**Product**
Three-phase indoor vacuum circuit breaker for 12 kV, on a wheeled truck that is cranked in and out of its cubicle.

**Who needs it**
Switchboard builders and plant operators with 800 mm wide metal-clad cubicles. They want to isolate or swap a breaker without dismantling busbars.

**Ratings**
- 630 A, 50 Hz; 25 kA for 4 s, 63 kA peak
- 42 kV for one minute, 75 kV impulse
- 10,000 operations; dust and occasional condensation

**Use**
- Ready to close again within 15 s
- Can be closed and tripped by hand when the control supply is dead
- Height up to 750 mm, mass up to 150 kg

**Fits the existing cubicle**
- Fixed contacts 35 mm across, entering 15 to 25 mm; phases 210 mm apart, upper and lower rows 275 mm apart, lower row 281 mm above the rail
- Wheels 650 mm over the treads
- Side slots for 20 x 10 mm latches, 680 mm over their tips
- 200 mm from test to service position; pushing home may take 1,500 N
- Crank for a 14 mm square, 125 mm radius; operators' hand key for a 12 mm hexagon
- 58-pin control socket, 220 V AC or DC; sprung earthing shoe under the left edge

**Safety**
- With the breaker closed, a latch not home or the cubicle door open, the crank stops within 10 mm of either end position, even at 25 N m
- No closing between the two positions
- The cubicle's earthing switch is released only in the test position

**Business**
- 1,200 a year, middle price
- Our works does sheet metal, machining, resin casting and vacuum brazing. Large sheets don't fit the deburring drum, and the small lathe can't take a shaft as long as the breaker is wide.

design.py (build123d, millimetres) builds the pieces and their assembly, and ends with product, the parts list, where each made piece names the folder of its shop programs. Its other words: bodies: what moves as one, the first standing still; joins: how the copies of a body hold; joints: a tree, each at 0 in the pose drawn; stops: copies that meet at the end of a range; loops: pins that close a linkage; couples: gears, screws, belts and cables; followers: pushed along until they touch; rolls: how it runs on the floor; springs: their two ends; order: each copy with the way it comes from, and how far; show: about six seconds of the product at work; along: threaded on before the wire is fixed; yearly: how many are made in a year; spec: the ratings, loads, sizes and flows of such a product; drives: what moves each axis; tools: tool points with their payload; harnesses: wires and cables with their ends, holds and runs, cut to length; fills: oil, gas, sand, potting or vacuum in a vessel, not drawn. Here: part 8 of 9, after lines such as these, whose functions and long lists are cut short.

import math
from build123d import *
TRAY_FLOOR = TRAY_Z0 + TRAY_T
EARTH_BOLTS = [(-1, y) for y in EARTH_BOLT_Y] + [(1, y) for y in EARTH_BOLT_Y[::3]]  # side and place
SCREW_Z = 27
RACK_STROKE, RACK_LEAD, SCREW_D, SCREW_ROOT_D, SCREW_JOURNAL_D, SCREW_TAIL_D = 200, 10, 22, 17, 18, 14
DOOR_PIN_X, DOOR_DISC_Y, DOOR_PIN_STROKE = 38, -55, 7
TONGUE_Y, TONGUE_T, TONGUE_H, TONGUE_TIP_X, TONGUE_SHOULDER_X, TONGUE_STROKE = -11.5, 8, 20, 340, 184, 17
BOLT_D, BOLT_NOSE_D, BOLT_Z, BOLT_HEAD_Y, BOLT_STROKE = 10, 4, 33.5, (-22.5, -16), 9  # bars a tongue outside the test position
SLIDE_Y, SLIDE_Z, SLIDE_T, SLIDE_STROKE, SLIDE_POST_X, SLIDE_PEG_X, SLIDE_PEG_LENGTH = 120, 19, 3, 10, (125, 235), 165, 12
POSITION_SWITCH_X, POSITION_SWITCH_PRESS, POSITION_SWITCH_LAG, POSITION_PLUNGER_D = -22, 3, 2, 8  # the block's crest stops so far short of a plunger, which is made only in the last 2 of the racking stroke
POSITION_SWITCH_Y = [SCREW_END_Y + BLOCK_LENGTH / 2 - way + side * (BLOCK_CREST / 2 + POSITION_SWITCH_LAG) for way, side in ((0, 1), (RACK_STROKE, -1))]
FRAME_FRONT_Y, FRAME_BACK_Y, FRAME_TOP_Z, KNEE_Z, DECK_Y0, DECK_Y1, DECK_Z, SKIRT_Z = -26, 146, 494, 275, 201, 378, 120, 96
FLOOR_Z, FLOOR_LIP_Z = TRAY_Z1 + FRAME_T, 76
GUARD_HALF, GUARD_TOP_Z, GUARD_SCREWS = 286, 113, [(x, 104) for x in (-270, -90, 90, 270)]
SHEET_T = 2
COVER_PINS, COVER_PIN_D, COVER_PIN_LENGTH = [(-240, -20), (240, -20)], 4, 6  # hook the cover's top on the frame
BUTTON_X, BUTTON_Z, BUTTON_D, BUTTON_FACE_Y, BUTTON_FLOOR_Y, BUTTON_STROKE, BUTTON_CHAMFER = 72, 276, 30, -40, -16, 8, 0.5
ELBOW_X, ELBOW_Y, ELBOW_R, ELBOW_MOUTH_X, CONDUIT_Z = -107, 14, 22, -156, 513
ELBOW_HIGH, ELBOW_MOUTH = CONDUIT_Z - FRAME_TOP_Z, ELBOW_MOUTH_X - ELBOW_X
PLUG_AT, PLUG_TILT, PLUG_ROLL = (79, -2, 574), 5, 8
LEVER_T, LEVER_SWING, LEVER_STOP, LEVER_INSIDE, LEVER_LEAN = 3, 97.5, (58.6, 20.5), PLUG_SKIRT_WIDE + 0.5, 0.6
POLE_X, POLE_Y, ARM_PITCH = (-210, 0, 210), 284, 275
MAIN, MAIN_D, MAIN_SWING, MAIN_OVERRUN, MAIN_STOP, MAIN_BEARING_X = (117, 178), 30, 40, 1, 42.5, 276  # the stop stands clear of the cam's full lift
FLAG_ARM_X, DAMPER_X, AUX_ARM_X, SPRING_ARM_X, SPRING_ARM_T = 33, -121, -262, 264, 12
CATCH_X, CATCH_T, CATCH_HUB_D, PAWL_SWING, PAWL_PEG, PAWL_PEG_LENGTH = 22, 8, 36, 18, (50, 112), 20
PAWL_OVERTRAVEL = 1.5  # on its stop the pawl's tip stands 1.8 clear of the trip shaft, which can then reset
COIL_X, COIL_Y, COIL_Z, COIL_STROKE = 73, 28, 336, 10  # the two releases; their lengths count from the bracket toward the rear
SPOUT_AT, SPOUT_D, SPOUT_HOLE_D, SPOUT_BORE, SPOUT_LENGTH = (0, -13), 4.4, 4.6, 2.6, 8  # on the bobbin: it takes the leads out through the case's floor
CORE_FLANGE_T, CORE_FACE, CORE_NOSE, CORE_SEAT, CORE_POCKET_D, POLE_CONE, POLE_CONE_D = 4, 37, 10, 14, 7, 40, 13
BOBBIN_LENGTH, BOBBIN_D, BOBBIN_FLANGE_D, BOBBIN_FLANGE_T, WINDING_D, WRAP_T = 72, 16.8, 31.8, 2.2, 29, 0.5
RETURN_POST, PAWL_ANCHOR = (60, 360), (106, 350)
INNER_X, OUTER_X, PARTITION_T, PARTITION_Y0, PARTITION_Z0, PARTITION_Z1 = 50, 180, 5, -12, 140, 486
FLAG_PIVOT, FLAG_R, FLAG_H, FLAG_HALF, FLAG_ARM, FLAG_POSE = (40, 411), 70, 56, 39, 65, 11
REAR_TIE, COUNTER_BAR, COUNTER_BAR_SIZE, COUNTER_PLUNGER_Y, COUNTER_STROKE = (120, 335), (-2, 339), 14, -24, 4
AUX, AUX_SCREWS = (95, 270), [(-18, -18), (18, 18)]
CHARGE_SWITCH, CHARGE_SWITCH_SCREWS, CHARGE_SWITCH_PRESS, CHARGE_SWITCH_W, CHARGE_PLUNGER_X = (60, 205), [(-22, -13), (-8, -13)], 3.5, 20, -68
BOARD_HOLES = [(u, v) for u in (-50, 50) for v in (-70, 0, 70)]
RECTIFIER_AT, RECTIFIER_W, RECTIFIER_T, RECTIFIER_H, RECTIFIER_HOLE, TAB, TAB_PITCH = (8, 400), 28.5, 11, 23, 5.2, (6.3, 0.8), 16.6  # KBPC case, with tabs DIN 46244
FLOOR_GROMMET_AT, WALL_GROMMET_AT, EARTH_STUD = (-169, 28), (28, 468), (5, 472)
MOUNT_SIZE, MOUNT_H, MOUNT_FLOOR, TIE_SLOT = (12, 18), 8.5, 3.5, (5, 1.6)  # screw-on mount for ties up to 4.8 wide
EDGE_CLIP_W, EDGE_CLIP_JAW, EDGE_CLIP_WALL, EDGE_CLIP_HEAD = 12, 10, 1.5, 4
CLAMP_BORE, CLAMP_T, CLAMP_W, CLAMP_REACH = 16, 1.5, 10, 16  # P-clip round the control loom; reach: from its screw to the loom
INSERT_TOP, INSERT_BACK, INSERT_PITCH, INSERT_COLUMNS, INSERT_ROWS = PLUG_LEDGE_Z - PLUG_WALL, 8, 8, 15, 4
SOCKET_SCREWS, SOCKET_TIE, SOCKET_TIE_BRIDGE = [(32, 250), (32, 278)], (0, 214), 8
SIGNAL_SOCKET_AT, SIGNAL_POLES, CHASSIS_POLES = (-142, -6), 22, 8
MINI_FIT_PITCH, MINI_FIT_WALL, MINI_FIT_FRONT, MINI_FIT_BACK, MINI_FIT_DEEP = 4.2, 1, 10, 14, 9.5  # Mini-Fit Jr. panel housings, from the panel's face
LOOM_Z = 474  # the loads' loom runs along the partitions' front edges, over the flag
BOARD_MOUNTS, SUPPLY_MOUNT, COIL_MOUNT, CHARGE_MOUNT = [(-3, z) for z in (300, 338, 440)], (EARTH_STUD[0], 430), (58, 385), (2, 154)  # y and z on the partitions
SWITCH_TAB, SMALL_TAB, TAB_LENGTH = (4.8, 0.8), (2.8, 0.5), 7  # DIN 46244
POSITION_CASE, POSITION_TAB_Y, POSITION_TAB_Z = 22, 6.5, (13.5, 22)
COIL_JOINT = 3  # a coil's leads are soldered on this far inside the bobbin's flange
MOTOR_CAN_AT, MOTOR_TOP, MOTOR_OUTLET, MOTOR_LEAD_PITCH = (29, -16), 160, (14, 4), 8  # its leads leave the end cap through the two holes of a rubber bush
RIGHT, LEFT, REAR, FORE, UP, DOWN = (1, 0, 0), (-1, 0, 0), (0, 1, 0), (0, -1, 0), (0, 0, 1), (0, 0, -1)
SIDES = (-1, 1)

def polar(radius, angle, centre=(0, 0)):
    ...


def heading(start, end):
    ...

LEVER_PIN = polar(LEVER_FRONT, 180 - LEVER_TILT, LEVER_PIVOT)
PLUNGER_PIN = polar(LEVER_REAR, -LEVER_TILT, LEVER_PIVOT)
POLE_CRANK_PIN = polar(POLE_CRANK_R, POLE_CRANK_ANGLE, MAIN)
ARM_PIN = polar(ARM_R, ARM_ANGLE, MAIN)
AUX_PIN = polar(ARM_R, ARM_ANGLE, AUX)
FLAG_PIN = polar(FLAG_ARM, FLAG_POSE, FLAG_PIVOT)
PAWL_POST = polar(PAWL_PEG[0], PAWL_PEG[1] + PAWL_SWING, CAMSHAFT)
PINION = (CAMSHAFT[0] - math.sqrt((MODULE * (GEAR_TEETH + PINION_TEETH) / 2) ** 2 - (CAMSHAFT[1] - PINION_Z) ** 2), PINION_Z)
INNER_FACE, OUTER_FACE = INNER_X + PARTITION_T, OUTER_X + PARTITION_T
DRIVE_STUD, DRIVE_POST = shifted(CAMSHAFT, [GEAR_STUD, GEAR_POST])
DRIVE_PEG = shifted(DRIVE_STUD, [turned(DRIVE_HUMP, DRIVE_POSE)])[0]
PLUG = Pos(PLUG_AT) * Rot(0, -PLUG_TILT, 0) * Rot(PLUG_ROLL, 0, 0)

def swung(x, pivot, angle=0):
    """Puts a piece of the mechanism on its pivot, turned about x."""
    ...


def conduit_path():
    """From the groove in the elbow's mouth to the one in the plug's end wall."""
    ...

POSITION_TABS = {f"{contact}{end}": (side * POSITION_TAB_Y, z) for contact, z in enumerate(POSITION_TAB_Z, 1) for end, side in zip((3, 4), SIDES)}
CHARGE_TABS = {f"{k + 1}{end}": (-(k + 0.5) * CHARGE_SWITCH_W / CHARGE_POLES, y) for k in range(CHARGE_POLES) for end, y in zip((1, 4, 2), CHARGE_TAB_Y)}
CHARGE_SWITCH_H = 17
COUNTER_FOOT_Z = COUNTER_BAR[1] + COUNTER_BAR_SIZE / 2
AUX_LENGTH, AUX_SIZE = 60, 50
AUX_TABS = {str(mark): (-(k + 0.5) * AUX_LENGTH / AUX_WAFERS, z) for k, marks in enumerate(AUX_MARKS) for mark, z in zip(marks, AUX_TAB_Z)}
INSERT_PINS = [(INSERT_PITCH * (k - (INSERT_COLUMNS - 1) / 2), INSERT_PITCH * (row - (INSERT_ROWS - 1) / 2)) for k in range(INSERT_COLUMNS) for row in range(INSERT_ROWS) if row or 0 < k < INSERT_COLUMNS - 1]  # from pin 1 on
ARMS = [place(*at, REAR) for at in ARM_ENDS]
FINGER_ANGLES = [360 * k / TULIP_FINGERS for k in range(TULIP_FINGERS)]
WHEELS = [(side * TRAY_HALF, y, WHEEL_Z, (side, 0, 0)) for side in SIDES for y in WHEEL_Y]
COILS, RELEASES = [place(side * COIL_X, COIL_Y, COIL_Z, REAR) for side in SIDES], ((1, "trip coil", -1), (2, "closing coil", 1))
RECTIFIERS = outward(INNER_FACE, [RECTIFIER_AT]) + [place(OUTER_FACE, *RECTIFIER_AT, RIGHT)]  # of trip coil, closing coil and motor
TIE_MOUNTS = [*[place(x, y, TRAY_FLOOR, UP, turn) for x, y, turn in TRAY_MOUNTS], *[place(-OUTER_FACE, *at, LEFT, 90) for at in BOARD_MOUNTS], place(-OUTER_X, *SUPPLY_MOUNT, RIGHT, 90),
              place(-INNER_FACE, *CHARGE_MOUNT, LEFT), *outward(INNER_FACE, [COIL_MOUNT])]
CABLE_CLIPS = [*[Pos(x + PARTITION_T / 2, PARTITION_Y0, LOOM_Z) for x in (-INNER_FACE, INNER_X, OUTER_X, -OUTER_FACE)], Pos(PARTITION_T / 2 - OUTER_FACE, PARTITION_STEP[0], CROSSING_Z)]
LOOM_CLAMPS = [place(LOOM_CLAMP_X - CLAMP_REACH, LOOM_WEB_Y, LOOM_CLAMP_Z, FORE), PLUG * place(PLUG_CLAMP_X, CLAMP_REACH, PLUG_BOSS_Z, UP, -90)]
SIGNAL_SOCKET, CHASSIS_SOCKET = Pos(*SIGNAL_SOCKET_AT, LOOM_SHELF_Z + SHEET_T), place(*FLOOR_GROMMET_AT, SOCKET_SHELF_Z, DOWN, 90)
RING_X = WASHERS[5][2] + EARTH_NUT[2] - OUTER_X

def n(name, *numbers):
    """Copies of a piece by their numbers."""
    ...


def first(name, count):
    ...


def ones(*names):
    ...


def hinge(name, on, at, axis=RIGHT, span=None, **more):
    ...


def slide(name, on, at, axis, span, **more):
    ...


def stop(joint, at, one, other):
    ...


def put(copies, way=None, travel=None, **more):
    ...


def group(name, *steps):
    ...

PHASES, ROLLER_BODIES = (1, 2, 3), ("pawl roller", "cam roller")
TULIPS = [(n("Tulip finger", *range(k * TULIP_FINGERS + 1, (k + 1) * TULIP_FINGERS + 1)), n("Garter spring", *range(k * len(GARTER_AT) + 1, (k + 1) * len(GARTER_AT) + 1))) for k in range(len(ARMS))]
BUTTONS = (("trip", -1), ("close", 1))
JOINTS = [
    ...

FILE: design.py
    slide("counter", "truck", (0, COUNTER_PLUNGER_Y, COUNTER_FOOT_Z), UP, (-1, COUNTER_STROKE)),
    hinge("switch link", "main shaft", (AUX_ARM_X, *ARM_PIN)),
    hinge("auxiliary switch", "truck", (AUX_ARM_X, *AUX)),
    hinge("plug lever", "truck", PLUG_AT, (PLUG * Pos(FORE)).position - PLUG.position, (0, LEVER_SWING), holds_by="hand"),
]

FOLLOWERS = [
    *[{"joint": f"{what} bolt", "between": [f"Tongue bolt-{k}", "Tray front-1"], "toward": 1} for what, k in (("left", 1), ("right", 2))],
    {"joint": "lock plate", "between": ones("Lock plate", "Interlock bar"), "toward": -1},
    {"joint": "lock rod", "between": ones("Lock rod", "Lock plate"), "toward": -1},
    {"joint": "catch bolt", "between": ones("Catch bolt", "Striker arm"), "toward": -1},
    {"joint": "test switch", "between": ["Position plunger-1", "Interlock block-1"], "toward": -1},
    {"joint": "service switch", "between": ["Position plunger-2", "Interlock block-1"], "toward": -1},
    {"joint": "charge switch", "between": ones("Charge plunger", "Switch cam"), "toward": -1},
    {"joint": "closing shaft", "between": ["Closing shaft-1", "Pusher-2", "Coil pin-2"], "toward": -1},
    {"joint": "closing block", "between": ones("Closing block", "Striker arm", "Closing shaft"), "toward": 1},
    {"joint": "drive pawl", "between": ones("Drive pawl", "Driver", "Pinion"), "toward": 1},
    {"joint": "pawl", "between": ["Pawl-1", "Roller-1"], "toward": -1},
    {"joint": "trip shaft", "between": ["Trip shaft-1", "Pawl-1", "Pusher-1", "Coil pin-1"], "toward": -1},
    *[{"joint": f"contact {k}", "between": n("Contact", k + 3, k), "toward": 1} for k in PHASES],
    {"joint": "damper", "between": ones("Damper rod", "Damper roller"), "toward": 1},
    {"joint": "counter", "between": ones("Counter plunger", "Flag"), "toward": 1},
]

LOOPS = [
    *[{"between": [f"link {k}", f"lever {k}"], "at": [x, *LEVER_PIN], "axis": RIGHT} for k, x in zip(PHASES, POLE_X)],
    *[{"between": [f"plunger {k}", f"lever {k}"], "type": "slot", "along": REAR, "at": [x, *PLUNGER_PIN], "axis": RIGHT} for k, x in zip(PHASES, POLE_X)],
    {"between": ["flag link", "flag"], "at": [FLAG_HALF, *FLAG_PIN], "axis": RIGHT},
    {"between": ["switch link", "auxiliary switch"], "at": [AUX_ARM_X, *AUX_PIN], "axis": RIGHT},
]

STOPS = [
    stop("racking", 0, "Beam-1", "Tray front-1"), stop("racking", RACK_STROKE, "Interlock block-1", "Lead nut-1"),
    *[stop(f"{what} tongue", at, f"Handle-{k}", "Beam-1") for what, k in (("left", 1), ("right", 2)) for at in (0, TONGUE_STROKE)],
    *[stop(f"{what} bolt", BOLT_STROKE, f"Tongue bolt-{k}", f"Bolt bush-{k}") for what, k in (("left", 1), ("right", 2))],
    stop("door pin", 0, "Door pin clip-1", "Beam-1"), stop("door pin", DOOR_PIN_STROKE, "Door fork-1", "Screw bush-2"),
    stop("catch bolt", 0, "Catch bolt-1", "Catch guide-1"),
    stop("earthing slide", 0, "Earthing slide-1", "Slide post-1"), stop("earthing slide", SLIDE_STROKE, "Earthing slide-1", "Interlock bar-1"),
    stop("main shaft", 0, "Damper roller-1", "Damper rod-1"), stop("main shaft", MAIN_STOP, "Shaft arm-1", "Shaft stop-1"),
    stop("pawl", -PAWL_SWING - PAWL_OVERTRAVEL, "Pawl-1", "Pawl stop-1"),
    *[stop(body, at, *[f"{name}-{k}" for name in pair]) for k, body, _ in RELEASES for at, pair in ((0, ("Armature", "Coil case")), (COIL_STROKE, ("Stop sleeve", "Coil core")))],
    *[stop(f"{what} button", 0, f"Pusher-{k + 1}", "Fascia-1") for k, (what, _) in enumerate(BUTTONS)],
    *[stop(f"{what} button", BUTTON_STROKE, f"{what.title()} button-1", "Fascia-1") for what, _ in BUTTONS],
    *[stop("plug lever", at, "Plug lever-1", "Plug shell-1") for at in (0, LEVER_SWING)],
]


def sides(name, travel, count=1, start=0):
    """The left copies from the left, then the right ones from the right."""
    return [put(n(name, *range(start + k * count + 1, start + (k + 1) * count + 1)), way, travel) for k, way in enumerate((LEFT, RIGHT))]


def by(copies, *moves):
    return put(copies, path=[list(move) for move in moves])


def earth_copies(name, side):
    return [f"{name}-{k + 1}" for k, bolt in enumerate(EARTH_BOLTS) if bolt[0] == side]


def mounts(way, *numbers):
    return [put(n(name, *numbers), way, 50) for name in ("Tie mount", "Tie mount screw")]


def rings(k):
    return [f"Bearing outer ring-{k}", f"Bearing inner ring-{k}"]


def pole_steps(k):
    """The shield gets its ring first; the bottle is then brazed in one furnace run, the body is moulded over it, and the rod goes in from below."""
    return [
        group(f"moving end {k}", put(f"Moving stem-{k}"), put(f"Bellows shield-{k}", DOWN, 120), put(f"Contact cup-{k + 3}", UP, 30), put(f"Contact support-{k + 3}", UP, 30), put(f"Contact-{k + 3}", UP, 20),
              put(f"Bellows-{k}", DOWN, 100), put(f"End cap-{k}", DOWN, 70)),
        group(f"fixed end {k}", put(f"Fixed stem-{k}"), put(f"End cap-{k + 3}", DOWN, 60), put(f"Contact cup-{k}", DOWN, 30), put(f"Contact support-{k}", DOWN, 30), put(f"Contact-{k}", DOWN, 20)),
        group(f"rod {k}", put(f"Spring cup-{k}"), put(f"Rod insert-{k}", UP, 60), put(f"Insulating rod-{k}", UP, 200), put(f"Contact spring-{k}", DOWN, 90), put(f"Plunger-{k}", DOWN, 60), put(f"Spring gland-{k}", DOWN, 90)),
        group(f"vapour shield {k}", put(f"Vapour shield-{k}"), put(f"Vapour ring-{k}", UP, 50)),
        group(f"pole {k}", put(f"Envelope-{k}"), put(f"@vapour shield {k}", UP, 120), put(f"@moving end {k}", DOWN, 100), put(f"@fixed end {k}", UP, 80), put(f"Cushion-{k}", UP, 220),
              put(f"Upper terminal-{k}", UP, 60), put(f"Terminal washer-{k}", UP, 40), put(f"Terminal screw-{k}", UP, 70), put(f"Lower terminal-{k}", REAR, 100), put(n("Base insert", *range(k, 13, 3)), DOWN, 40), put(f"Pole body-{k}", UP, 500),
              put(f"Stem guide-{k}", DOWN, 270), put(f"Stem stud-{k}", DOWN, 270), put([f"Flexible link-{k}", f"Flexible link end-{k}"], DOWN, 270),
              *[put(f"{name}-{k}", DOWN, 270) for name in ("Link washer", "Link screw", "Stem yoke", "Stem washer", "Stem nut")], put(f"@rod {k}", DOWN, 240)),
    ]


def release_steps(k):
    return [
        group(f"spool {k}", put(f"Bobbin-{k}"), put(f"Winding-{k}", in_place="wound"), put(f"Coil wrap-{k}", in_place="wound")),
        group(f"armature {k}", put(f"Armature-{k}"), put(f"Coil pin-{k}", FORE, 20), put(f"Stop sleeve-{k}", FORE, 70)),
        group(f"release {k}", put(f"Coil case-{k}"), put(f"@spool {k}", FORE, 90), put(f"@armature {k}", FORE, 90), put(f"Armature spring-{k}", FORE, 70), put(f"Coil core-{k}", FORE, 70),
              put(f"Coil bracket-{k}", FORE, 40), put(f"Coil nut-{k}", FORE, 40)),
    ]


def link_steps(k):
    way = Vector(0, *polar(1, heading(POLE_CRANK_PIN, LEVER_PIN)))
    return group(f"link {k}", put(f"Link stud-{k}"), *[put(f"{name}-{copy}", way * side, 30) for name in ("Link nut", "Link fork") for copy, side in zip((2 * k - 1, 2 * k), SIDES)])


def arm_steps(k):
    fingers, garters = TULIPS[k - 1]
    return group(f"arm {k}", put(f"Contact arm-{k}"), put(n("Finger cage", k, k + len(ARMS)), REAR, 20), *[put(finger, (polar(1, turn)[0], 0, -polar(1, turn)[1]), 30) for finger, turn in zip(fingers, FINGER_ANGLES)],
                 put(garters, in_place="opened"), put(f"Arm sleeve-{k}", FORE, 220))


PLUG_UP, PLUG_BACK = (Vector((PLUG * Pos(way)).position - PLUG.position) for way in (UP, REAR))
CHASSIS_ORDER = [
    put("Tray-1"), put("Tray front-1", FORE, 20), put("Tray back-1", REAR, 20), put(first("Nut gusset", 2) + first("Bar guide", 2) + first("Slide post", 2), UP, 60), put(ones("Catch guide", "Slide keep"), UP, 60),
    by(n("Weld nut", 1, 2), (40, 0, 0), (0, 0, 40)), by(n("Weld nut", 3, 4), (-40, 0, 0), (0, 0, 40)),
    *[group(f"wheel {k}", put(f"Wheel-{k}"), put(f"Wheel bush-{k}", at[3], 30)) for k, at in enumerate(WHEELS, 1)], *[put(f"@wheel {k}", at[3], 20) for k, at in enumerate(WHEELS, 1)],
    *sides("Wheel axle", 50, 2), by(n("Axle nut", 1, 2), (70, 0, 0), (0, 0, 50)), by(n("Axle nut", 3, 4), (-70, 0, 0), (0, 0, 50)),
    put("Guide pin-1", REAR, 30), by("Axle nut-5", (0, -20, 0), (0, 0, 50)), put("Earth bar-1", LEFT, 80),
    *[put(earth_copies(name, side), (side, 0, 0), 50) for name in ("Earth washer", "Earth bolt") for side in SIDES],
    *[by(earth_copies(name, side), (-side * 70, 0, 0), (0, 0, 50)) for name in ("Earth nut washer", "Earth nut") for side in SIDES],
    group("earthing slide", put("Earthing slide-1"), put("Slide peg-1", UP, 20)),
    by("@earthing slide", (-16, 0, 0), (0, 0, 15.5), (-60, 0, 0), (0, 0, 60)), by(first("Slide clip", 2), (-14, 0, 0), (0, 0, 40)), by("Slide spring-1", (0, -30, 0), (0, 0, 50)),
    put("Lead nut-1", UP, 50), by(first("Nut screw", 2), (0, 18, 0), (0, 0, 40)),
    put("Lead screw-1", FORE, 280, lead=-RACK_LEAD, at=[0, 0, SCREW_Z]), by("Interlock block-1", (0, 30, 0), (0, 0, 50)), put("Collar pin-1", UP, 50),
    *[by([f"Position switch-{k}", f"Position plunger-{k}"], (-10, 0, 0), (0, 0, 50)) for k in (1, 2)], put(first("Position switch screw", 4), UP, 50), *mounts(UP, 1, 2, 3, 4),
    put("Catch bolt-1", DOWN, 170), put("Rod spring-2", UP, 90), put("Rod clip-2", FORE, 30),
    *[group(f"tongue {k}", put(f"Tongue-{k}"), put(f"Tongue nose-{k}", FORE, 20)) for k in (1, 2)],
    group("beam", put("Beam-1"), put("Interlock bar-1", REAR, 20), put("Channel-1", FORE, 50), put(first("Channel screw", 2), FORE, 50), put("Crank boss-1", FORE, 50),
          put("Screw bush-1", FORE, 60), put("Screw bush-2", REAR, 20), *sides("Tongue guide", 230), put(first("Guide screw", 2), DOWN, 20),
          *sides("Tongue spring", 220), put("@tongue 1", LEFT, 280), put("@tongue 2", RIGHT, 280), *sides("Beam cap", 40), put(first("Beam cap screw", 2), REAR, 20), put(first("Handle", 2), FORE, 30), put(first("Handle screw", 4), REAR, 30),
          *[put(first(name, 2), REAR, 40) for name in ("Bolt spring", "Tongue bolt", "Bolt bush")]),
    put("@beam", FORE, 380), put("Dog pin-1", UP, 50), put("Screw collar-1", FORE, 45), by("Collar pin-2", (-38, 0, 0), (0, -40, 0)),
    by("Door fork-1", (0, DOOR_PIN_STROKE, 0), (0, 0, 50)), put("Door pin spring-1", FORE, 50), put("Door pin-1", FORE, 90), put("Door pin clip-1", UP, 40),
    put("Lock plate-1", UP, 50), by("Link pin-13", (-30, 0, 0), (0, 0, 40)), put("Link clip-13", UP, 40),
]
MECHANISM_ORDER = [
    group("left wall", put("Left partition-1"), put(n("Partition nut", 1, 2), FORE, 20), put(ones("Backstop housing", "Latch housing", "Return post"), LEFT, 50), put(ones("Backstop outer ring", "Backstop inner ring"), RIGHT, 30),
          put(ones("Needle bearing", "Pawl stop", "Pawl post"), RIGHT, 30), put(ones("Saddle", "Rectifier"), LEFT, 50), put(ones("Pawl stop screw", "Rectifier screw") + n("Saddle screw", 1, 2), LEFT, 50), *mounts(LEFT, 9, 10)),
    group("right wall", put("Right partition-1"), put(n("Partition nut", 5, 6), FORE, 20), put(["Cam housing-1", "Latch housing-2", "Return post-2", "Saddle-2", "Rectifier-2", *ones("Pinion bush", "Rod guide", "Block stud", "Block post")], RIGHT, 50), put(rings(3), LEFT, 30),
          put(["Needle bearing-2", "Shaft stop-1", "Block screw-1", *first("Rod guide screw", 2)], LEFT, 40), put(["Rectifier screw-2", *n("Saddle screw", 3, 4)], RIGHT, 50), *mounts(RIGHT, 11)),
    *release_steps(1), *release_steps(2),
    group("pawl", put("Pawl-1"), put("Pawl bush-1", RIGHT, 20), put("Pawl peg-1", LEFT, 20)),
    group("flag", put("Tie rod-1"), put("Flag-1", RIGHT, 110), put(first("Flag clip", 2), FORE, 100), put("Flag link-1", RIGHT, 30), put("Flag pin-1", RIGHT, 30), put("Arm clip-4", DOWN, 260)),
    group("counter", put("Counter bar-1"), put(ones("Counter", "Counter plunger"), UP, 20), put(first("Counter screw", 2), DOWN, 30)),
    *[group(f"eye {k}", put(f"Spring eye-{k}"), put(f"Eye bearing-{k}", way, 20)) for k, way in ((1, LEFT), (2, RIGHT))],
    group("crank", put("Spring crank-1"), put("Crank pin-1", LEFT, 20), put("@eye 1", LEFT, 30), put("Eye clip-1", FORE, 30)),
    group("gear", put("Charging gear-1"), put(ones("Gear bush", "Drive stud", "Drive post"), RIGHT, 30), put("Drive pawl-1", RIGHT, 30), put("Drive clip-1", UP, 30), put("Drive peg-1", RIGHT, 30),
          put("Drive pawl spring-1", (0, *polar(1, heading(DRIVE_PEG, DRIVE_POST) + 90)), 120)),
    group("driver", put("Driver-1"), put("Crank pin-2", RIGHT, 20), put("@eye 2", RIGHT, 30), put("Eye clip-2", FORE, 30), put("@gear", LEFT, 70), put("Gear circlip-1", in_place="opened")),
    group("block", put("Closing block-1"), put("Block peg-1", LEFT, 20)),
    group("worm wheel", put("Worm wheel-1"), put("Roller clutch-1", LEFT, 30), put("Clutch bush-1", LEFT, 20)),
    group("pinion", put("Pinion shaft-1"), put("Pinion-1", LEFT, 80), put("Pinion pin-1", FORE, 40), put("@worm wheel", RIGHT, 80), put(first("Pinion clip", 3), FORE, 50)),
    group("motor wall", put("Motor partition-1"), put(n("Partition nut", 7, 8), FORE, 20), put("Rectifier-3", RIGHT, 30), put("Rectifier screw-3", RIGHT, 50)),
    group("motor", put(ones("Motor", "Motor hub")), put("Roller clutch-2", LEFT, 30), put("@motor wall", LEFT, 50), put(["Pinion bush-2", *first("Motor screw", 4)], LEFT, 30)),
    group("worm", put("Worm-1"), put("Worm bearing-1", FORE, 50), put("Worm bearing-2", REAR, 20)),
    group("switch wall", put("Switch partition-1"), put(n("Partition nut", 3, 4), FORE, 20), put(first("Standoff", len(BOARD_HOLES)), LEFT, 50), put("Control board-1", LEFT, 40), put(first("Board screw", len(BOARD_HOLES)), LEFT, 40),
          put(ones("Auxiliary switch", "Auxiliary rotor"), LEFT, 50), put(first("Auxiliary screw", 2), RIGHT, 30), put("Earth stud-1", LEFT, 80), put("Earth lead washer-1", RIGHT, 30), put("Earth stud nut-1", RIGHT, 30),
          put("Partition grommet-1", LEFT, 30), *mounts(LEFT, 5, 6, 7), *mounts(RIGHT, 8), put("Socket bracket-1", LEFT, 90), put(n("Wiring bracket screw", 3, 4), LEFT, 90)),
    group("loom bracket", put("Loom bracket-1"), put("Loom clamp nut-1", REAR, 20)),
    group("mechanism", put("Camshaft-1"), put("Cam key-1", DOWN, 20), put("Cam-1", LEFT, 100), put("Stop finger-1", RIGHT, 100), put("Spacer-1", LEFT, 80), put("@pawl", LEFT, 70), put("Spacer-2", LEFT, 60), put("Spacer-3", RIGHT, 80), put("Backstop key-1", DOWN, 20),
          put("@left wall", LEFT, 70), put("Tie rod-2", RIGHT, 160), put("Tie screw-2", LEFT, 50), put("Pawl spring-1", (0, *polar(1, heading(PAWL_POST, PAWL_ANCHOR) + 90)), 250),
          put("@counter", FORE, 60), put("Tie screw-3", LEFT, 50), put("@flag", UP, 320), put("Tie screw-1", LEFT, 50), put("@right wall", RIGHT, 80), put(n("Tie screw", 4, 5, 6), RIGHT, 60),
          put("Trip shaft-1", LEFT, 110), put("Closing shaft-1", RIGHT, 110), put(first("Latch clip", 2), FORE, 70),
          put("@block", RIGHT, 60), put("Block clip-1", REAR, 50), by("Block spring-1", (0, -3, 14), (0, 70, 0)),
          *sides("Thrust ring", 60), by("Crank key-1", (0, 0, -10), (-60, 0, 0)), by("Driver key-1", (0, 0, -10), (60, 0, 0)), put("Switch cam-1", LEFT, 60), put("@driver", RIGHT, 60), put("Set screw-1", DOWN, 110),
          put("@release 1", LEFT, 80), put("@release 2", RIGHT, 100), *sides("Coil screw", 100, 2), put("Trip return spring-1", LEFT, 60), put("Return spring-1", RIGHT, 80),
          put(ones("Charge switch", "Charge plunger"), LEFT, 80), put(first("Charge switch screw", 2), LEFT, 80), put("@crank", LEFT, 40), by("Crank washer-1", (-10, 0, 0), (0, -90, 0)), put("Crank screw-1", LEFT, 70), put("@pinion", RIGHT, 110),
          *sides("Anchor rod", 100), by("Anchor bolt-1", (20, 0, 0), (0, 0, 50)), by("Anchor bolt-2", (-20, 0, 0), (0, 0, 50)), put("@switch wall", LEFT, 40), put("@motor", RIGHT, 60), *sides("Anchor bolt", 100, 1, 2),
          by("@worm", (0, 0, 30), (0, -130, 0)), by(n("Worm bearing screw", 1, 2), (-18, 0, 0), (0, -50, 0)), by(n("Worm bearing screw", 3, 4), (-18, 0, 0), (0, 100, 0)), put(first("Closing spring", 2), FORE, 140),
          put("@loom bracket", FORE, 50), by(n("Wiring bracket screw", 1, 2), (10, 0, 0), (0, -40, 0)),
          by("Signal socket-1", (0, 0, -15), (0, -40, 0)), by("Chassis socket-1", (0, 0, 15), (0, -70, 0)), put(first("Cable clip", len(CABLE_CLIPS)), FORE, 50)),
]
BREAKER_ORDER = [
    group("main shaft", put("Main shaft-1"), put("Pole crank-2", LEFT, 310), *sides("Roller arm", 300), *[put(copy, RIGHT, 280) for copy in ("Shaft arm-1", "Striker arm-1", "Pole crank-3", "Spring arm-1")],
          *[put(copy, LEFT, 200) for copy in ("Striker arm-2", "Striker arm-3", "Pole crank-1", "Shaft arm-2")], by("Spring pin-1", (-14, 0, 0), (0, -50, 0)), by(first("Link bush", 3), (-12, 0, 0), (0, -40, -30)),
          put("Damper roller-1", REAR, 40), by("Link pin-14", (-30, 0, 0), (0, 40, 0)), put("Link clip-14", REAR, 30)),
    *[group(f"lever {k}", put(f"Pole lever-{k}"), put(n("Link bush", k + 3, k + 6, k + 9), LEFT, 20)) for k in PHASES],
    *[group(f"roller {k}", put(f"Roller-{k}"), *sides("Roller bearing", 20, 1, 2 * k - 2)) for k in (1, 2)],
    *[group(f"main bearing {k}", put(f"Main housing-{k}"), put(rings(k), way, 30)) for k, way in ((1, RIGHT), (2, LEFT))],
    *[link_steps(k) for k in PHASES],
    *MECHANISM_ORDER,
    *[step for k in PHASES for step in pole_steps(k)],
    *[arm_steps(k + 1) for k in range(len(ARMS))],
    *[group(f"side {k}", put(f"Side plate-{k}"), put(n("Shield nut", 2 * k - 1, 2 * k) + n("Bracket nut", 2 * k - 1, 2 * k) + n("Bearing boss", k), way, 20)) for k, way in ((1, RIGHT), (2, LEFT))],
    group("band", put("Frame band-1"), put(n("Shield nut", 5, 6), DOWN, 20), put(first("Guard nut", len(GUARD_SCREWS)), FORE, 20)),
    group("breaker", put("Frame floor-1"), put(first("Cover nut", 2), REAR, 20), put(first("Deck rib", 6) + first("Damper rib", 2), UP, 40), put("Bulkhead-1", UP, 80), put(first("Deck web", 4), UP, 80), put("@side 1", UP, 80), put("@side 2", UP, 80),
          put(first("Hook box", 2), UP, 80), put("@band", UP, 420), put("Spring lug-1", FORE, 190), by(first("Side screw", 2), (-10, 0, 0), (0, -160, 0)), by("Spring pin-2", (-14, 0, 0), (0, -130, 0)),
          by("Grommet-1", (0, 0, 30), (0, -100, 0)), put(first("Plunger guide", 3), UP, 400), *[by(f"@lever {k}", (0, -120, 0), (0, 0, 40), (0, -220, 0)) for k in PHASES], by(n("Link pin", 7, 8, 9), (-30, 0, 0), (0, 200, 0)), put(n("Link clip", 7, 8, 9), REAR, 200),
          by(ones("Damper", "Damper rod"), (0, 0, 26), (0, -210, 0)), put("Damper bolt-1", DOWN, 30), put("@main shaft", FORE, 200), put("@main bearing 1", LEFT, 30), put("@main bearing 2", RIGHT, 30), put(first("Housing circlip", 2), in_place="opened"), *sides("Shaft cap", 20),
          *[by(f"@link {k}", (0, -30, -10), (0, -150, 10)) for k in PHASES], by(first("Link pin", 6), (-30, 0, 0), (0, -170, 0)), put(first("Link clip", 6), FORE, 170), put("Opening spring-1", FORE, 140),
          put("@mechanism", FORE, 190), put(first("Partition washer", 8), REAR, 260), put(first("Partition bolt", 8), REAR, 260), *[by(f"@roller {k}", (0, -40, -30), (0, -110, 0)) for k in (1, 2)],
          by("Roller pin-1", (-131, 0, 0), (0, -140, 0)), by("Roller clip-1", (0, -40, -40), (0, -110, 0)), by("Arm pin-1", (25, 0, 0), (0, -72, -96), (0, -80, 0)), put("Arm clip-1", FORE, 150),
          put("Switch link-1", FORE, 150), by(n("Arm pin", 2, 3), (-14, 0, 0), (0, -150, 0)), put(n("Arm clip", 2, 3), FORE, 150), put("Rod spring-1", FORE, 80), put("Lock rod-1", DOWN, 240), put("Rod clip-1", FORE, 80),
          *[put(f"@pole {k}", UP, 450) for k in PHASES], put(first("Pole washer", 12), DOWN, 110), put(first("Pole bolt", 12), DOWN, 110), by(n("Link pin", 10, 11, 12), (-30, 0, 0), (0, 120, 0)), put(n("Link clip", 10, 11, 12), REAR, 140),
          *[put(f"@arm {k + 1}", REAR, 220) for k in range(len(ARMS))], put(first("Arm washer", 6), REAR, 100), put(first("Arm screw", 6), REAR, 240)),
    put("@breaker", UP, 200), by(n("Mount washer", 1, 3), (0, 0, 30), (0, -140, 0)), by(n("Mount bolt", 1, 3), (0, 0, 50), (0, -140, 0)), put(n("Mount washer", 2, 4), REAR, 100), by(n("Mount bolt", 2, 4), (0, 0, 21), (0, 100, 0)),
]

COVER_ORDER = [
    put("Rear guard-1", REAR, 230), put(first("Guard screw", len(GUARD_SCREWS)), REAR, 230),
    put("Left shutter bracket-1", LEFT, 60), put("Right shutter bracket-1", RIGHT, 60), *sides("Bracket washer", 60, 2), *sides("Bracket bolt", 70, 2),
    group("top shield", put("Top shield-1"), put("Hood-1", FORE, 100), put(first("Top nut", 4), REAR, 20)),
    put("@top shield", UP, 120), put(n("Shield washer", 5, 6), UP, 170), put(n("Shield screw", 5, 6), UP, 170), put("Left shield-1", LEFT, 70), put("Right shield-1", RIGHT, 70),
    *sides("Shield washer", 60, 2), *sides("Shield screw", 60, 2), put(first("Top screw", 4), FORE, 130),
    group("plug", put("Plug shell-1"), put("Plug insert-1", -PLUG_UP, 50), put(first("Insert screw", 2), PLUG_UP, 70), put("Conduit-1", PLUG_UP, 160),
          put("Loom clamp-2", PLUG_UP, 50), put("Plug clamp screw-1", PLUG_UP, 50), put("Plug lid-1", PLUG_UP, 40), put(first("Lid screw", 4), PLUG_UP, 30),
          put("Plug lever-1", PLUG_UP, 110), put("Lever pin-1", -PLUG_BACK, 30), put("Lever pin-2", PLUG_BACK, 30), by("Elbow-1", (0, 0, 36), (0, 70, 0))),
    put("Grommet-2", UP, 170), put("@plug", UP, 200), by(first("Elbow screw", 2), (0, 0, -20), (0, -100, 0)),
    put("Loom clamp-1", FORE, 60), put("Loom clamp screw-1", FORE, 60), *[by(copy, (12, 0, 0), (0, -60, 0)) for copy in ("Earth lead washer-2", "Earth stud nut-2")],
    group("fascia", put("Fascia-1"), put(first("Button spring", 2), FORE, 40), put(ones("Trip button", "Close button"), FORE, 40), put(first("Pusher", 2), REAR, 30)),
    group("cover", put("Cover-1"), put(first("Cover pin", 2), UP, 20), put("@fascia", FORE, 50), put(first("Fascia screw", 6), REAR, 50)),
    by("@cover", (0, 0, COVER_PIN_LENGTH - SHEET_T + 0.2), (0, -130, 0)), put(first("Cover washer", 2), FORE, 90), put(first("Cover screw", 2), FORE, 100),
]
ORDER = CHASSIS_ORDER + BREAKER_ORDER + COVER_ORDER


# ---------------------------------------------------------------- harnesses
# Fine-stranded PVC wire, with a printed number sleeve at each end; the receptacles are fully insulated. All of it lies on the truck:
# only the loom in the conduit flexes, when the plug is handled and when the truck is racked with the plug in the cubicle's socket.
CONTROL, SIGNAL, EARTH, COIL_LEAD = "1 mm2 black flex", "0.75 mm2 grey flex", "2.5 mm2 green-yellow flex", "AWG22 PTFE"
WIRE_D, COVER_WALL = {CONTROL: 2.6, SIGNAL: 2.3, EARTH: 3.7}, 0.6
CONTROL_AMPS, SIGNAL_AMPS = 0.5, 2
SUPPLIES = [("CLOSE", 4, 1), ("CLOSE_N", 14, 2), ("TRIP", 31, 3), ("TRIP_N", 30, 4), ("MOTOR", 25, 6), ("MOTOR_N", 35, 7)]  # net, pin of the control plug, pin of J1
EARTH_PIN = 1
SIGNAL_PAIRS = [  # what it tells, the switch, its two tabs, and the two pins of the control plug
    ("CLOSED_1", "aux", (13, 14), (7, 17)), ("CLOSED_2", "aux", (23, 24), (3, 13)), ("CLOSED_3", "aux", (43, 44), (5, 15)),
    ("OPEN_1", "aux", (11, 12), (8, 18)), ("OPEN_2", "aux", (21, 22), (23, 33)), ("OPEN_3", "aux", (31, 32), (28, 38)), ("OPEN_4", "aux", (51, 52), (29, 39)),
    ("WOUND", "charge", (31, 34), (24, 34)), ("UNWOUND", "charge", (41, 42), (26, 36)), ("TEST", "test", (23, 24), (52, 53)), ("SERVICE", "service", (23, 24), (56, 57)),
]
SIGNALS = [(f"{name}_{'AB'[row]}", switch, marks[row], pins[row], k + row * len(SIGNAL_PAIRS)) for k, (name, switch, marks, pins) in enumerate(SIGNAL_PAIRS, 1) for row in (0, 1)]  # the last is the pin of X1
CHASSIS_WIRES = [  # by the pins of X2: net, the position switch's tab, where it comes from, wire
    ("IN_PLACE", "test.14", "j6.1", CONTROL), ("CHARGED", "test.13", "j6.2", CONTROL), ("CHARGED", "service.13", "j7.1", CONTROL), ("IN_PLACE", "service.14", "j7.2", CONTROL),
    *[(net, f"{switch}.{mark}", f"x1.{pin}", SIGNAL) for net, switch, mark, _, pin in SIGNALS if switch in ("test", "service")],
]


def point(where, *at):
    return list((where * Pos(*at)).position)


def way_of(where, way):
    return list((where * Pos(way)).position - where.position)


def wire(net, start, end, size=CONTROL):
    return [net, start, end, size, 0 if size == EARTH else SIGNAL_AMPS if size == SIGNAL else CONTROL_AMPS]


def on_board(ref, **more):
    """A Phoenix GMSTB 2,5 screw plug at 7.62, with a ferrule on each wire."""
    return {"board": "Control board-1", "ref": ref, "keyed": f"coding profiles in plug and header, and the label {ref}", **more}


def terminals(copy, kind, out, pins):
    return {"on": copy, "by": kind, "at": list(sum(map(Vector, pins.values()), Vector()) / len(pins)), "out": list(out), "pins": pins}


def aux_tabs(*marks):
    return terminals("Auxiliary switch-1", "spade 4.8", FORE, {str(mark): [x - OUTER_FACE, AUX[0] - AUX_SIZE / 2, AUX[1] + z] for mark in marks for x, z in [AUX_TABS[str(mark)]]})


def charge_tabs(*marks):
    return terminals("Charge switch-1", "spade 2.8", DOWN, {str(mark): point(swung(-INNER_FACE, CHARGE_SWITCH), *CHARGE_TABS[str(mark)], -CHARGE_SWITCH_H) for mark in marks})


def position_tabs(k):
    return terminals(f"Position switch-{k}", "spade 4.8", LEFT, {mark: [POSITION_SWITCH_X - POSITION_CASE, POSITION_SWITCH_Y[k - 1] + y, TRAY_FLOOR + z] for mark, (y, z) in POSITION_TABS.items()})


def rectifier_tabs(k, direct):
    """The alternating tabs are the upper front and the lower rear one; plus and minus stand on the other diagonal."""
    middle, half = Vector(point(RECTIFIERS[k - 1], 0, 0, RECTIFIER_H - TAB_LENGTH)), TAB_PITCH / 2
    corners = {"plus": (1, 1), "minus": (-1, -1)} if direct else {"ac1": (-1, 1), "ac2": (1, -1)}
    return terminals(f"Rectifier-{k}", "spade 6.3", way_of(RECTIFIERS[k - 1], UP), {mark: list(middle + Vector(0, *corner) * half) for mark, corner in corners.items()})


def socket_back(copy, bracket, where, poles, mate):
    return {"on": bracket, "drawn": copy, "by": f"Mini-Fit 2x{poles // 2}", "at": point(where, 0, 0, -MINI_FIT_BACK), "out": way_of(where, DOWN), "row": way_of(where, RIGHT), "mates": mate}


def socket_plug(copy, where, poles, **more):
    return {"on": copy, "by": f"Mini-Fit 2x{poles // 2}", "at": point(where, 0, 0, MINI_FIT_FRONT), "out": way_of(where, UP), "row": way_of(where, RIGHT), **more}


def bundle_r(control=0, signal=0, earth=0):
    """Half the thickness of so many wires."""
    return 0.6 * math.sqrt(control * WIRE_D[CONTROL] ** 2 + signal * WIRE_D[SIGNAL] ** 2 + earth * WIRE_D[EARTH] ** 2)


def on_mount(k, radius, **more):
    return {"tie": f"Tie mount-{k}", "at": point(TIE_MOUNTS[k - 1], 0, 0, MOUNT_H + radius), "along": way_of(TIE_MOUNTS[k - 1], RIGHT), **more}


def on_edge(k, radius):
    return {"tie": f"Cable clip-{k}", "at": point(CABLE_CLIPS[k - 1], 0, -EDGE_CLIP_HEAD - radius, 0), "along": list(RIGHT)}


def in_clamp(k, **more):
    return {"by": f"Loom clamp-{k}", "at": point(LOOM_CLAMPS[k - 1], CLAMP_REACH, 0, CLAMP_BORE / 2 + CLAMP_T), "along": way_of(LOOM_CLAMPS[k - 1], REAR), **more}


def breakout(at, along):
    return {"at": list(at), "along": list(Vector(along).normalized())}


def run(*via, cover="ties"):
    return {"via": [list(stop) if isinstance(stop, (tuple, Vector)) else stop for stop in via], **({"cover": cover} if cover else {})}


def bare(*via):
    return run(*via, cover=None)


def coil_leads(k, name, side):
    """They are soldered to the winding under its tape, and leave through the bobbin's spout."""
    x, y, z = side * COIL_X, COIL_Y + CORE_FLANGE_T + BOBBIN_LENGTH, COIL_Z - SPOUT_AT[1]
    net = name.split()[0].upper()
    return {
        "name": name.capitalize(), "after": "Cable clip-1",
        "ends": {"coil": {"on": f"Winding-{k}", "by": "lead", "at": [x, y - BOBBIN_FLANGE_T - COIL_JOINT, z], "out": list(REAR), "row": list(RIGHT), "pitch": 1.2}, "bridge": rectifier_tabs(k, True)},
        "holds": {"spout": {"by": f"Bobbin-{k}", "at": [x, y + SPOUT_LENGTH - 1, z], "along": list(REAR)}, "wall": on_mount(9 + k, 1.5)},
        "runs": [bare("coil", 12, "spout"), run("spout", 110, (side * 70, 130, 367), (side * 66, 108, COIL_MOUNT[1]), "wall", cover="white sleeve"), bare("wall", 90, (side * 82, 35, 388), (side * 102, 22, 394), "bridge")],
        "wires": [wire(f"{net}_PLUS", "coil.1", "bridge.plus", f"{COIL_LEAD} red"), wire(f"{net}_MINUS", "coil.2", "bridge.minus", f"{COIL_LEAD} blue")],
    }


def through_conduit():
    """From the plug along the conduit, round the elbow's bend, and down through the grommet to the clamp."""
    bow, clamp = conduit_path()[1], Vector(in_clamp(1)["at"]) + Vector(UP) * CLAMP_W / 2
    hole = Vector(ELBOW_X, ELBOW_Y, FRAME_TOP_Z)
    bend, drop = Edge.make_tangent_arc((ELBOW_X - ELBOW_HIGH, ELBOW_Y, CONDUIT_Z), RIGHT, hole), Edge.make_spline([hole, clamp], [Vector(DOWN)] * 2)
    return [*[bow.position_at(1 - k / 40) for k in range(41)], *[bend.position_at(k / 5) for k in range(5)], *[drop.position_at(k / 6) for k in range(7)]]


WIRED = {"after": "Elbow screw-1"}  # the control loom's tails, once the elbow is on
HARNESSES = [
    {
        "name": "Chassis", "after": "Tie mount screw-1",
        "ends": {"test": position_tabs(1), "service": position_tabs(2), "x2": socket_plug("Chassis socket-1", CHASSIS_SOCKET, CHASSIS_POLES, after="Mount bolt-1")},
        "holds": {**{f"tray{k}": on_mount(k, bundle_r(2, 2) + COVER_WALL) for k in (1, 2, 3)}, "tray4": on_mount(4, bundle_r(4, 4) + COVER_WALL)},
        "runs": [bare("test", 70, (-84, 256, 26), "tray1"), run("tray1", 75, "tray2", 75, "tray3", 70, (-103, 43, 23), "tray4", cover="braid"), bare("service", 90, (-80, 42, 26), (-105, 26, 24), "tray4"),
                 run("tray4", 125, (-160, FLOOR_GROMMET_AT[1], 30), (*FLOOR_GROMMET_AT, FLOOR_Z), "x2", cover="braid")],
        "wires": [wire(net, f"x2.{pin}", tab, size) for pin, (net, tab, _, size) in enumerate(CHASSIS_WIRES, 1)],
    },
    {
        "name": "Switches", "after": "Cable clip-1",
        "ends": {"x1": socket_back("Signal socket-1", "Loom bracket-1", SIGNAL_SOCKET, SIGNAL_POLES, "Control plug.x1"), "x2": socket_back("Chassis socket-1", "Socket bracket-1", CHASSIS_SOCKET, CHASSIS_POLES, "Chassis.x2"),
                 **{ref.lower(): on_board(ref) for ref in ("J5", "J6", "J7")},
                 "aux": aux_tabs(*[mark for _, switch, mark, *_ in SIGNALS if switch == "aux"]), "charge": charge_tabs(11, 12, 21, 24, 31, 34, 41, 42)},
        "holds": {"fork": breakout((-148, -6, 280), (-1, 0, -3)), "crossing": on_edge(5, bundle_r(8, 14) + COVER_WALL), "board1": on_mount(5, bundle_r(8)), "board2": on_mount(6, bundle_r(4)),
                  "leg": {"tie": "Socket bracket-1", "at": [bundle_r(8, 8) + COVER_WALL - OUTER_FACE, *SOCKET_TIE], "along": list(UP)}, "tee": breakout((-178, 0, 194), (1, 0, -8)), "wall": on_mount(9, bundle_r(4, 4) + COVER_WALL)},
        "runs": [bare("x1", 38, "fork"), run("fork", 46, "crossing", cover="spiral"), bare("crossing", 80, (-208, 14, 260), "aux"), run("crossing", 55, (-199, -4, 270), "board1", 39, "board2"),
                 bare("board1", 75, (-212, -2, 318), (-232, 10, 321), "j7"), bare("board2", 75, (-212, -3, 350), (-232, 8, 341), "j6"), bare("board2", 90, (-210, -3, 366), (-234, 8, 366), "j5"),
                 run("fork", 80, (-165, -4, 242), "leg", 20, "tee", 140, (-160, -4, 174), (-120, -12, 160), (-82, -14, 155), "wall", cover="spiral"), bare("tee", 56, "x2"), bare("wall", 64, (-66, 40, 156), "charge")],
        "wires": [wire("MOTOR", "j5.3", "charge.11"), wire("MOTOR_IN", "j5.4", "charge.12"), wire("IS_OPEN", "j5.1", "charge.21"), wire("CHARGED", "j5.2", "charge.24"),
                  *[wire(net, f"x1.{pin}", f"{switch}.{mark}", SIGNAL) for net, switch, mark, _, pin in SIGNALS if switch in ("aux", "charge")],
                  *[wire(net, start, f"x2.{pin}", size) for pin, (net, _, start, size) in enumerate(CHASSIS_WIRES, 1)]],
    },
    {
        "name": "Auxiliary switch", "after": "Cable clip-1",
        "ends": {"j8": on_board("J8"), "aux": aux_tabs(33, 34, 41, 42, 53, 54)},
        "runs": [bare("j8", 105, (-238, 50, 309), (-240, 28, 302), (-228, 26, 285), "aux")],
        "wires": [wire(net, f"j8.{pin}", f"aux.{mark}") for pin, (net, mark) in enumerate((("HOLD", 34), ("CLOSE", 33), ("TRIP", 53), ("TRIP_IN", 54), ("READY", 41), ("IS_OPEN", 42)), 1)],
    },
    {
        "name": "Loads", "after": "Earth stud nut-2",
        "ends": {**{ref.lower(): on_board(ref) for ref in ("J2", "J3", "J4")}, **{what: rectifier_tabs(k, False) for k, what in enumerate(("trip", "close", "motor"), 1)}},
        "holds": {"board": on_mount(7, bundle_r(6)), "corner": on_edge(4, bundle_r(6)), "drop": breakout((-106, PARTITION_Y0 - 2 * EDGE_CLIP_HEAD, LOOM_Z), RIGHT),
                  "left": on_edge(1, bundle_r(4)), "right": on_edge(2, bundle_r(4)), "outer": on_edge(3, bundle_r(2))},
        "runs": [*[bare(ref, length, (-232, 8, z), (-212, -3, z), "board") for ref, length, z in (("j2", 75, 424), ("j3", 85, 408), ("j4", 100, 392))],
                 run("board", 54, (-201, -13, 466), "corner", 77, "drop", 54, "left", 105, "right", 130, "outer"), bare("drop", 112, (-86, -19, 458), (-92, -10, 432), (-102, 3, 410), "trip"),
                 bare("right", 130, (92, -14, 455), (106, 2, 418), "close"), bare("outer", 130, (222, -14, 455), (236, 2, 418), "motor")],
        "wires": [wire("MOTOR_IN", "j2.2", "motor.ac1"), wire("MOTOR_N", "j2.1", "motor.ac2"), wire("IN_PLACE", "j3.2", "close.ac1"), wire("CLOSE_N", "j3.1", "close.ac2"),
                  wire("TRIP_IN", "j4.2", "trip.ac1"), wire("TRIP_N", "j4.1", "trip.ac2")],
    },
    *[coil_leads(*release) for release in RELEASES],
    {
        "name": "Motor", "after": "Cable clip-1",
        "ends": {"motor": {"on": "Motor-1", "by": "lead", "at": point(swung(OUTER_FACE, PINION), *MOTOR_CAN_AT, MOTOR_TOP + MOTOR_OUTLET[1]), "out": list(UP), "row": list(REAR), "pitch": MOTOR_LEAD_PITCH}, "bridge": rectifier_tabs(3, True)},
        "runs": [run("motor", 75, (230, 14, 380), "bridge", cover="twisted")],
        "wires": [wire("MOTOR_PLUS", "motor.2", "bridge.plus", "0.75 mm2 red flex"), wire("MOTOR_MINUS", "motor.1", "bridge.minus", "0.75 mm2 blue flex")],
    },
    {
        "name": "Control plug", "after": "Plug clamp screw-1",
        "ends": {"x0": terminals("Plug insert-1", "solder", PLUG_UP, {str(pin): point(PLUG, *INSERT_PINS[pin - 1], INSERT_TOP + INSERT_BACK) for pin in (EARTH_PIN, *[row[1] for row in SUPPLIES], *[row[3] for row in SIGNALS])}),
                 "x1": socket_plug("Signal socket-1", SIGNAL_SOCKET, SIGNAL_POLES, fitted_in_place=True, **WIRED), "j1": on_board("J1", fitted_in_place=True, **WIRED),
                 "pe": {"on": "Earth stud nut-1", "by": "ring M5", "at": [RING_X, *EARTH_STUD], "out": list(DOWN), "row": list(RIGHT), **WIRED}},
        "holds": {"plug": in_clamp(2), "frame": in_clamp(1, after="Loom clamp-1"), "wall": on_mount(8, bundle_r(6, 0, 1), **WIRED),
                  "grommet": {"by": "Partition grommet-1", "at": [PARTITION_T / 2 - OUTER_FACE, *WALL_GROMMET_AT], "along": list(LEFT), **WIRED}},
        "runs": [bare("x0", 96, "plug"),
                 {**bare("plug", 645, *through_conduit(), "frame"), "in": "Conduit-1"},
                 bare("frame", 100, "x1"), run("frame", 95, (-123, 0, 414), (-143, 0, 405), (-162, 3, 412), "wall"), bare("wall", 32, "pe"),
                 run("wall", 65, (-162, 20, 460), "grommet", 105, (-222, 32, 468), (-242, 46, 455), "j1")],
        "wires": [wire("PE", f"x0.{EARTH_PIN}", "pe.1", EARTH), *[wire(net, f"x0.{pin}", f"j1.{terminal}") for net, pin, terminal in SUPPLIES],
                  *[wire(net, f"x0.{pin}", f"x1.{contact}", SIGNAL) for net, _, _, pin, contact in SIGNALS]],
    },
]

BY_HAND, COASTED = 10, 200  # of the charging gear
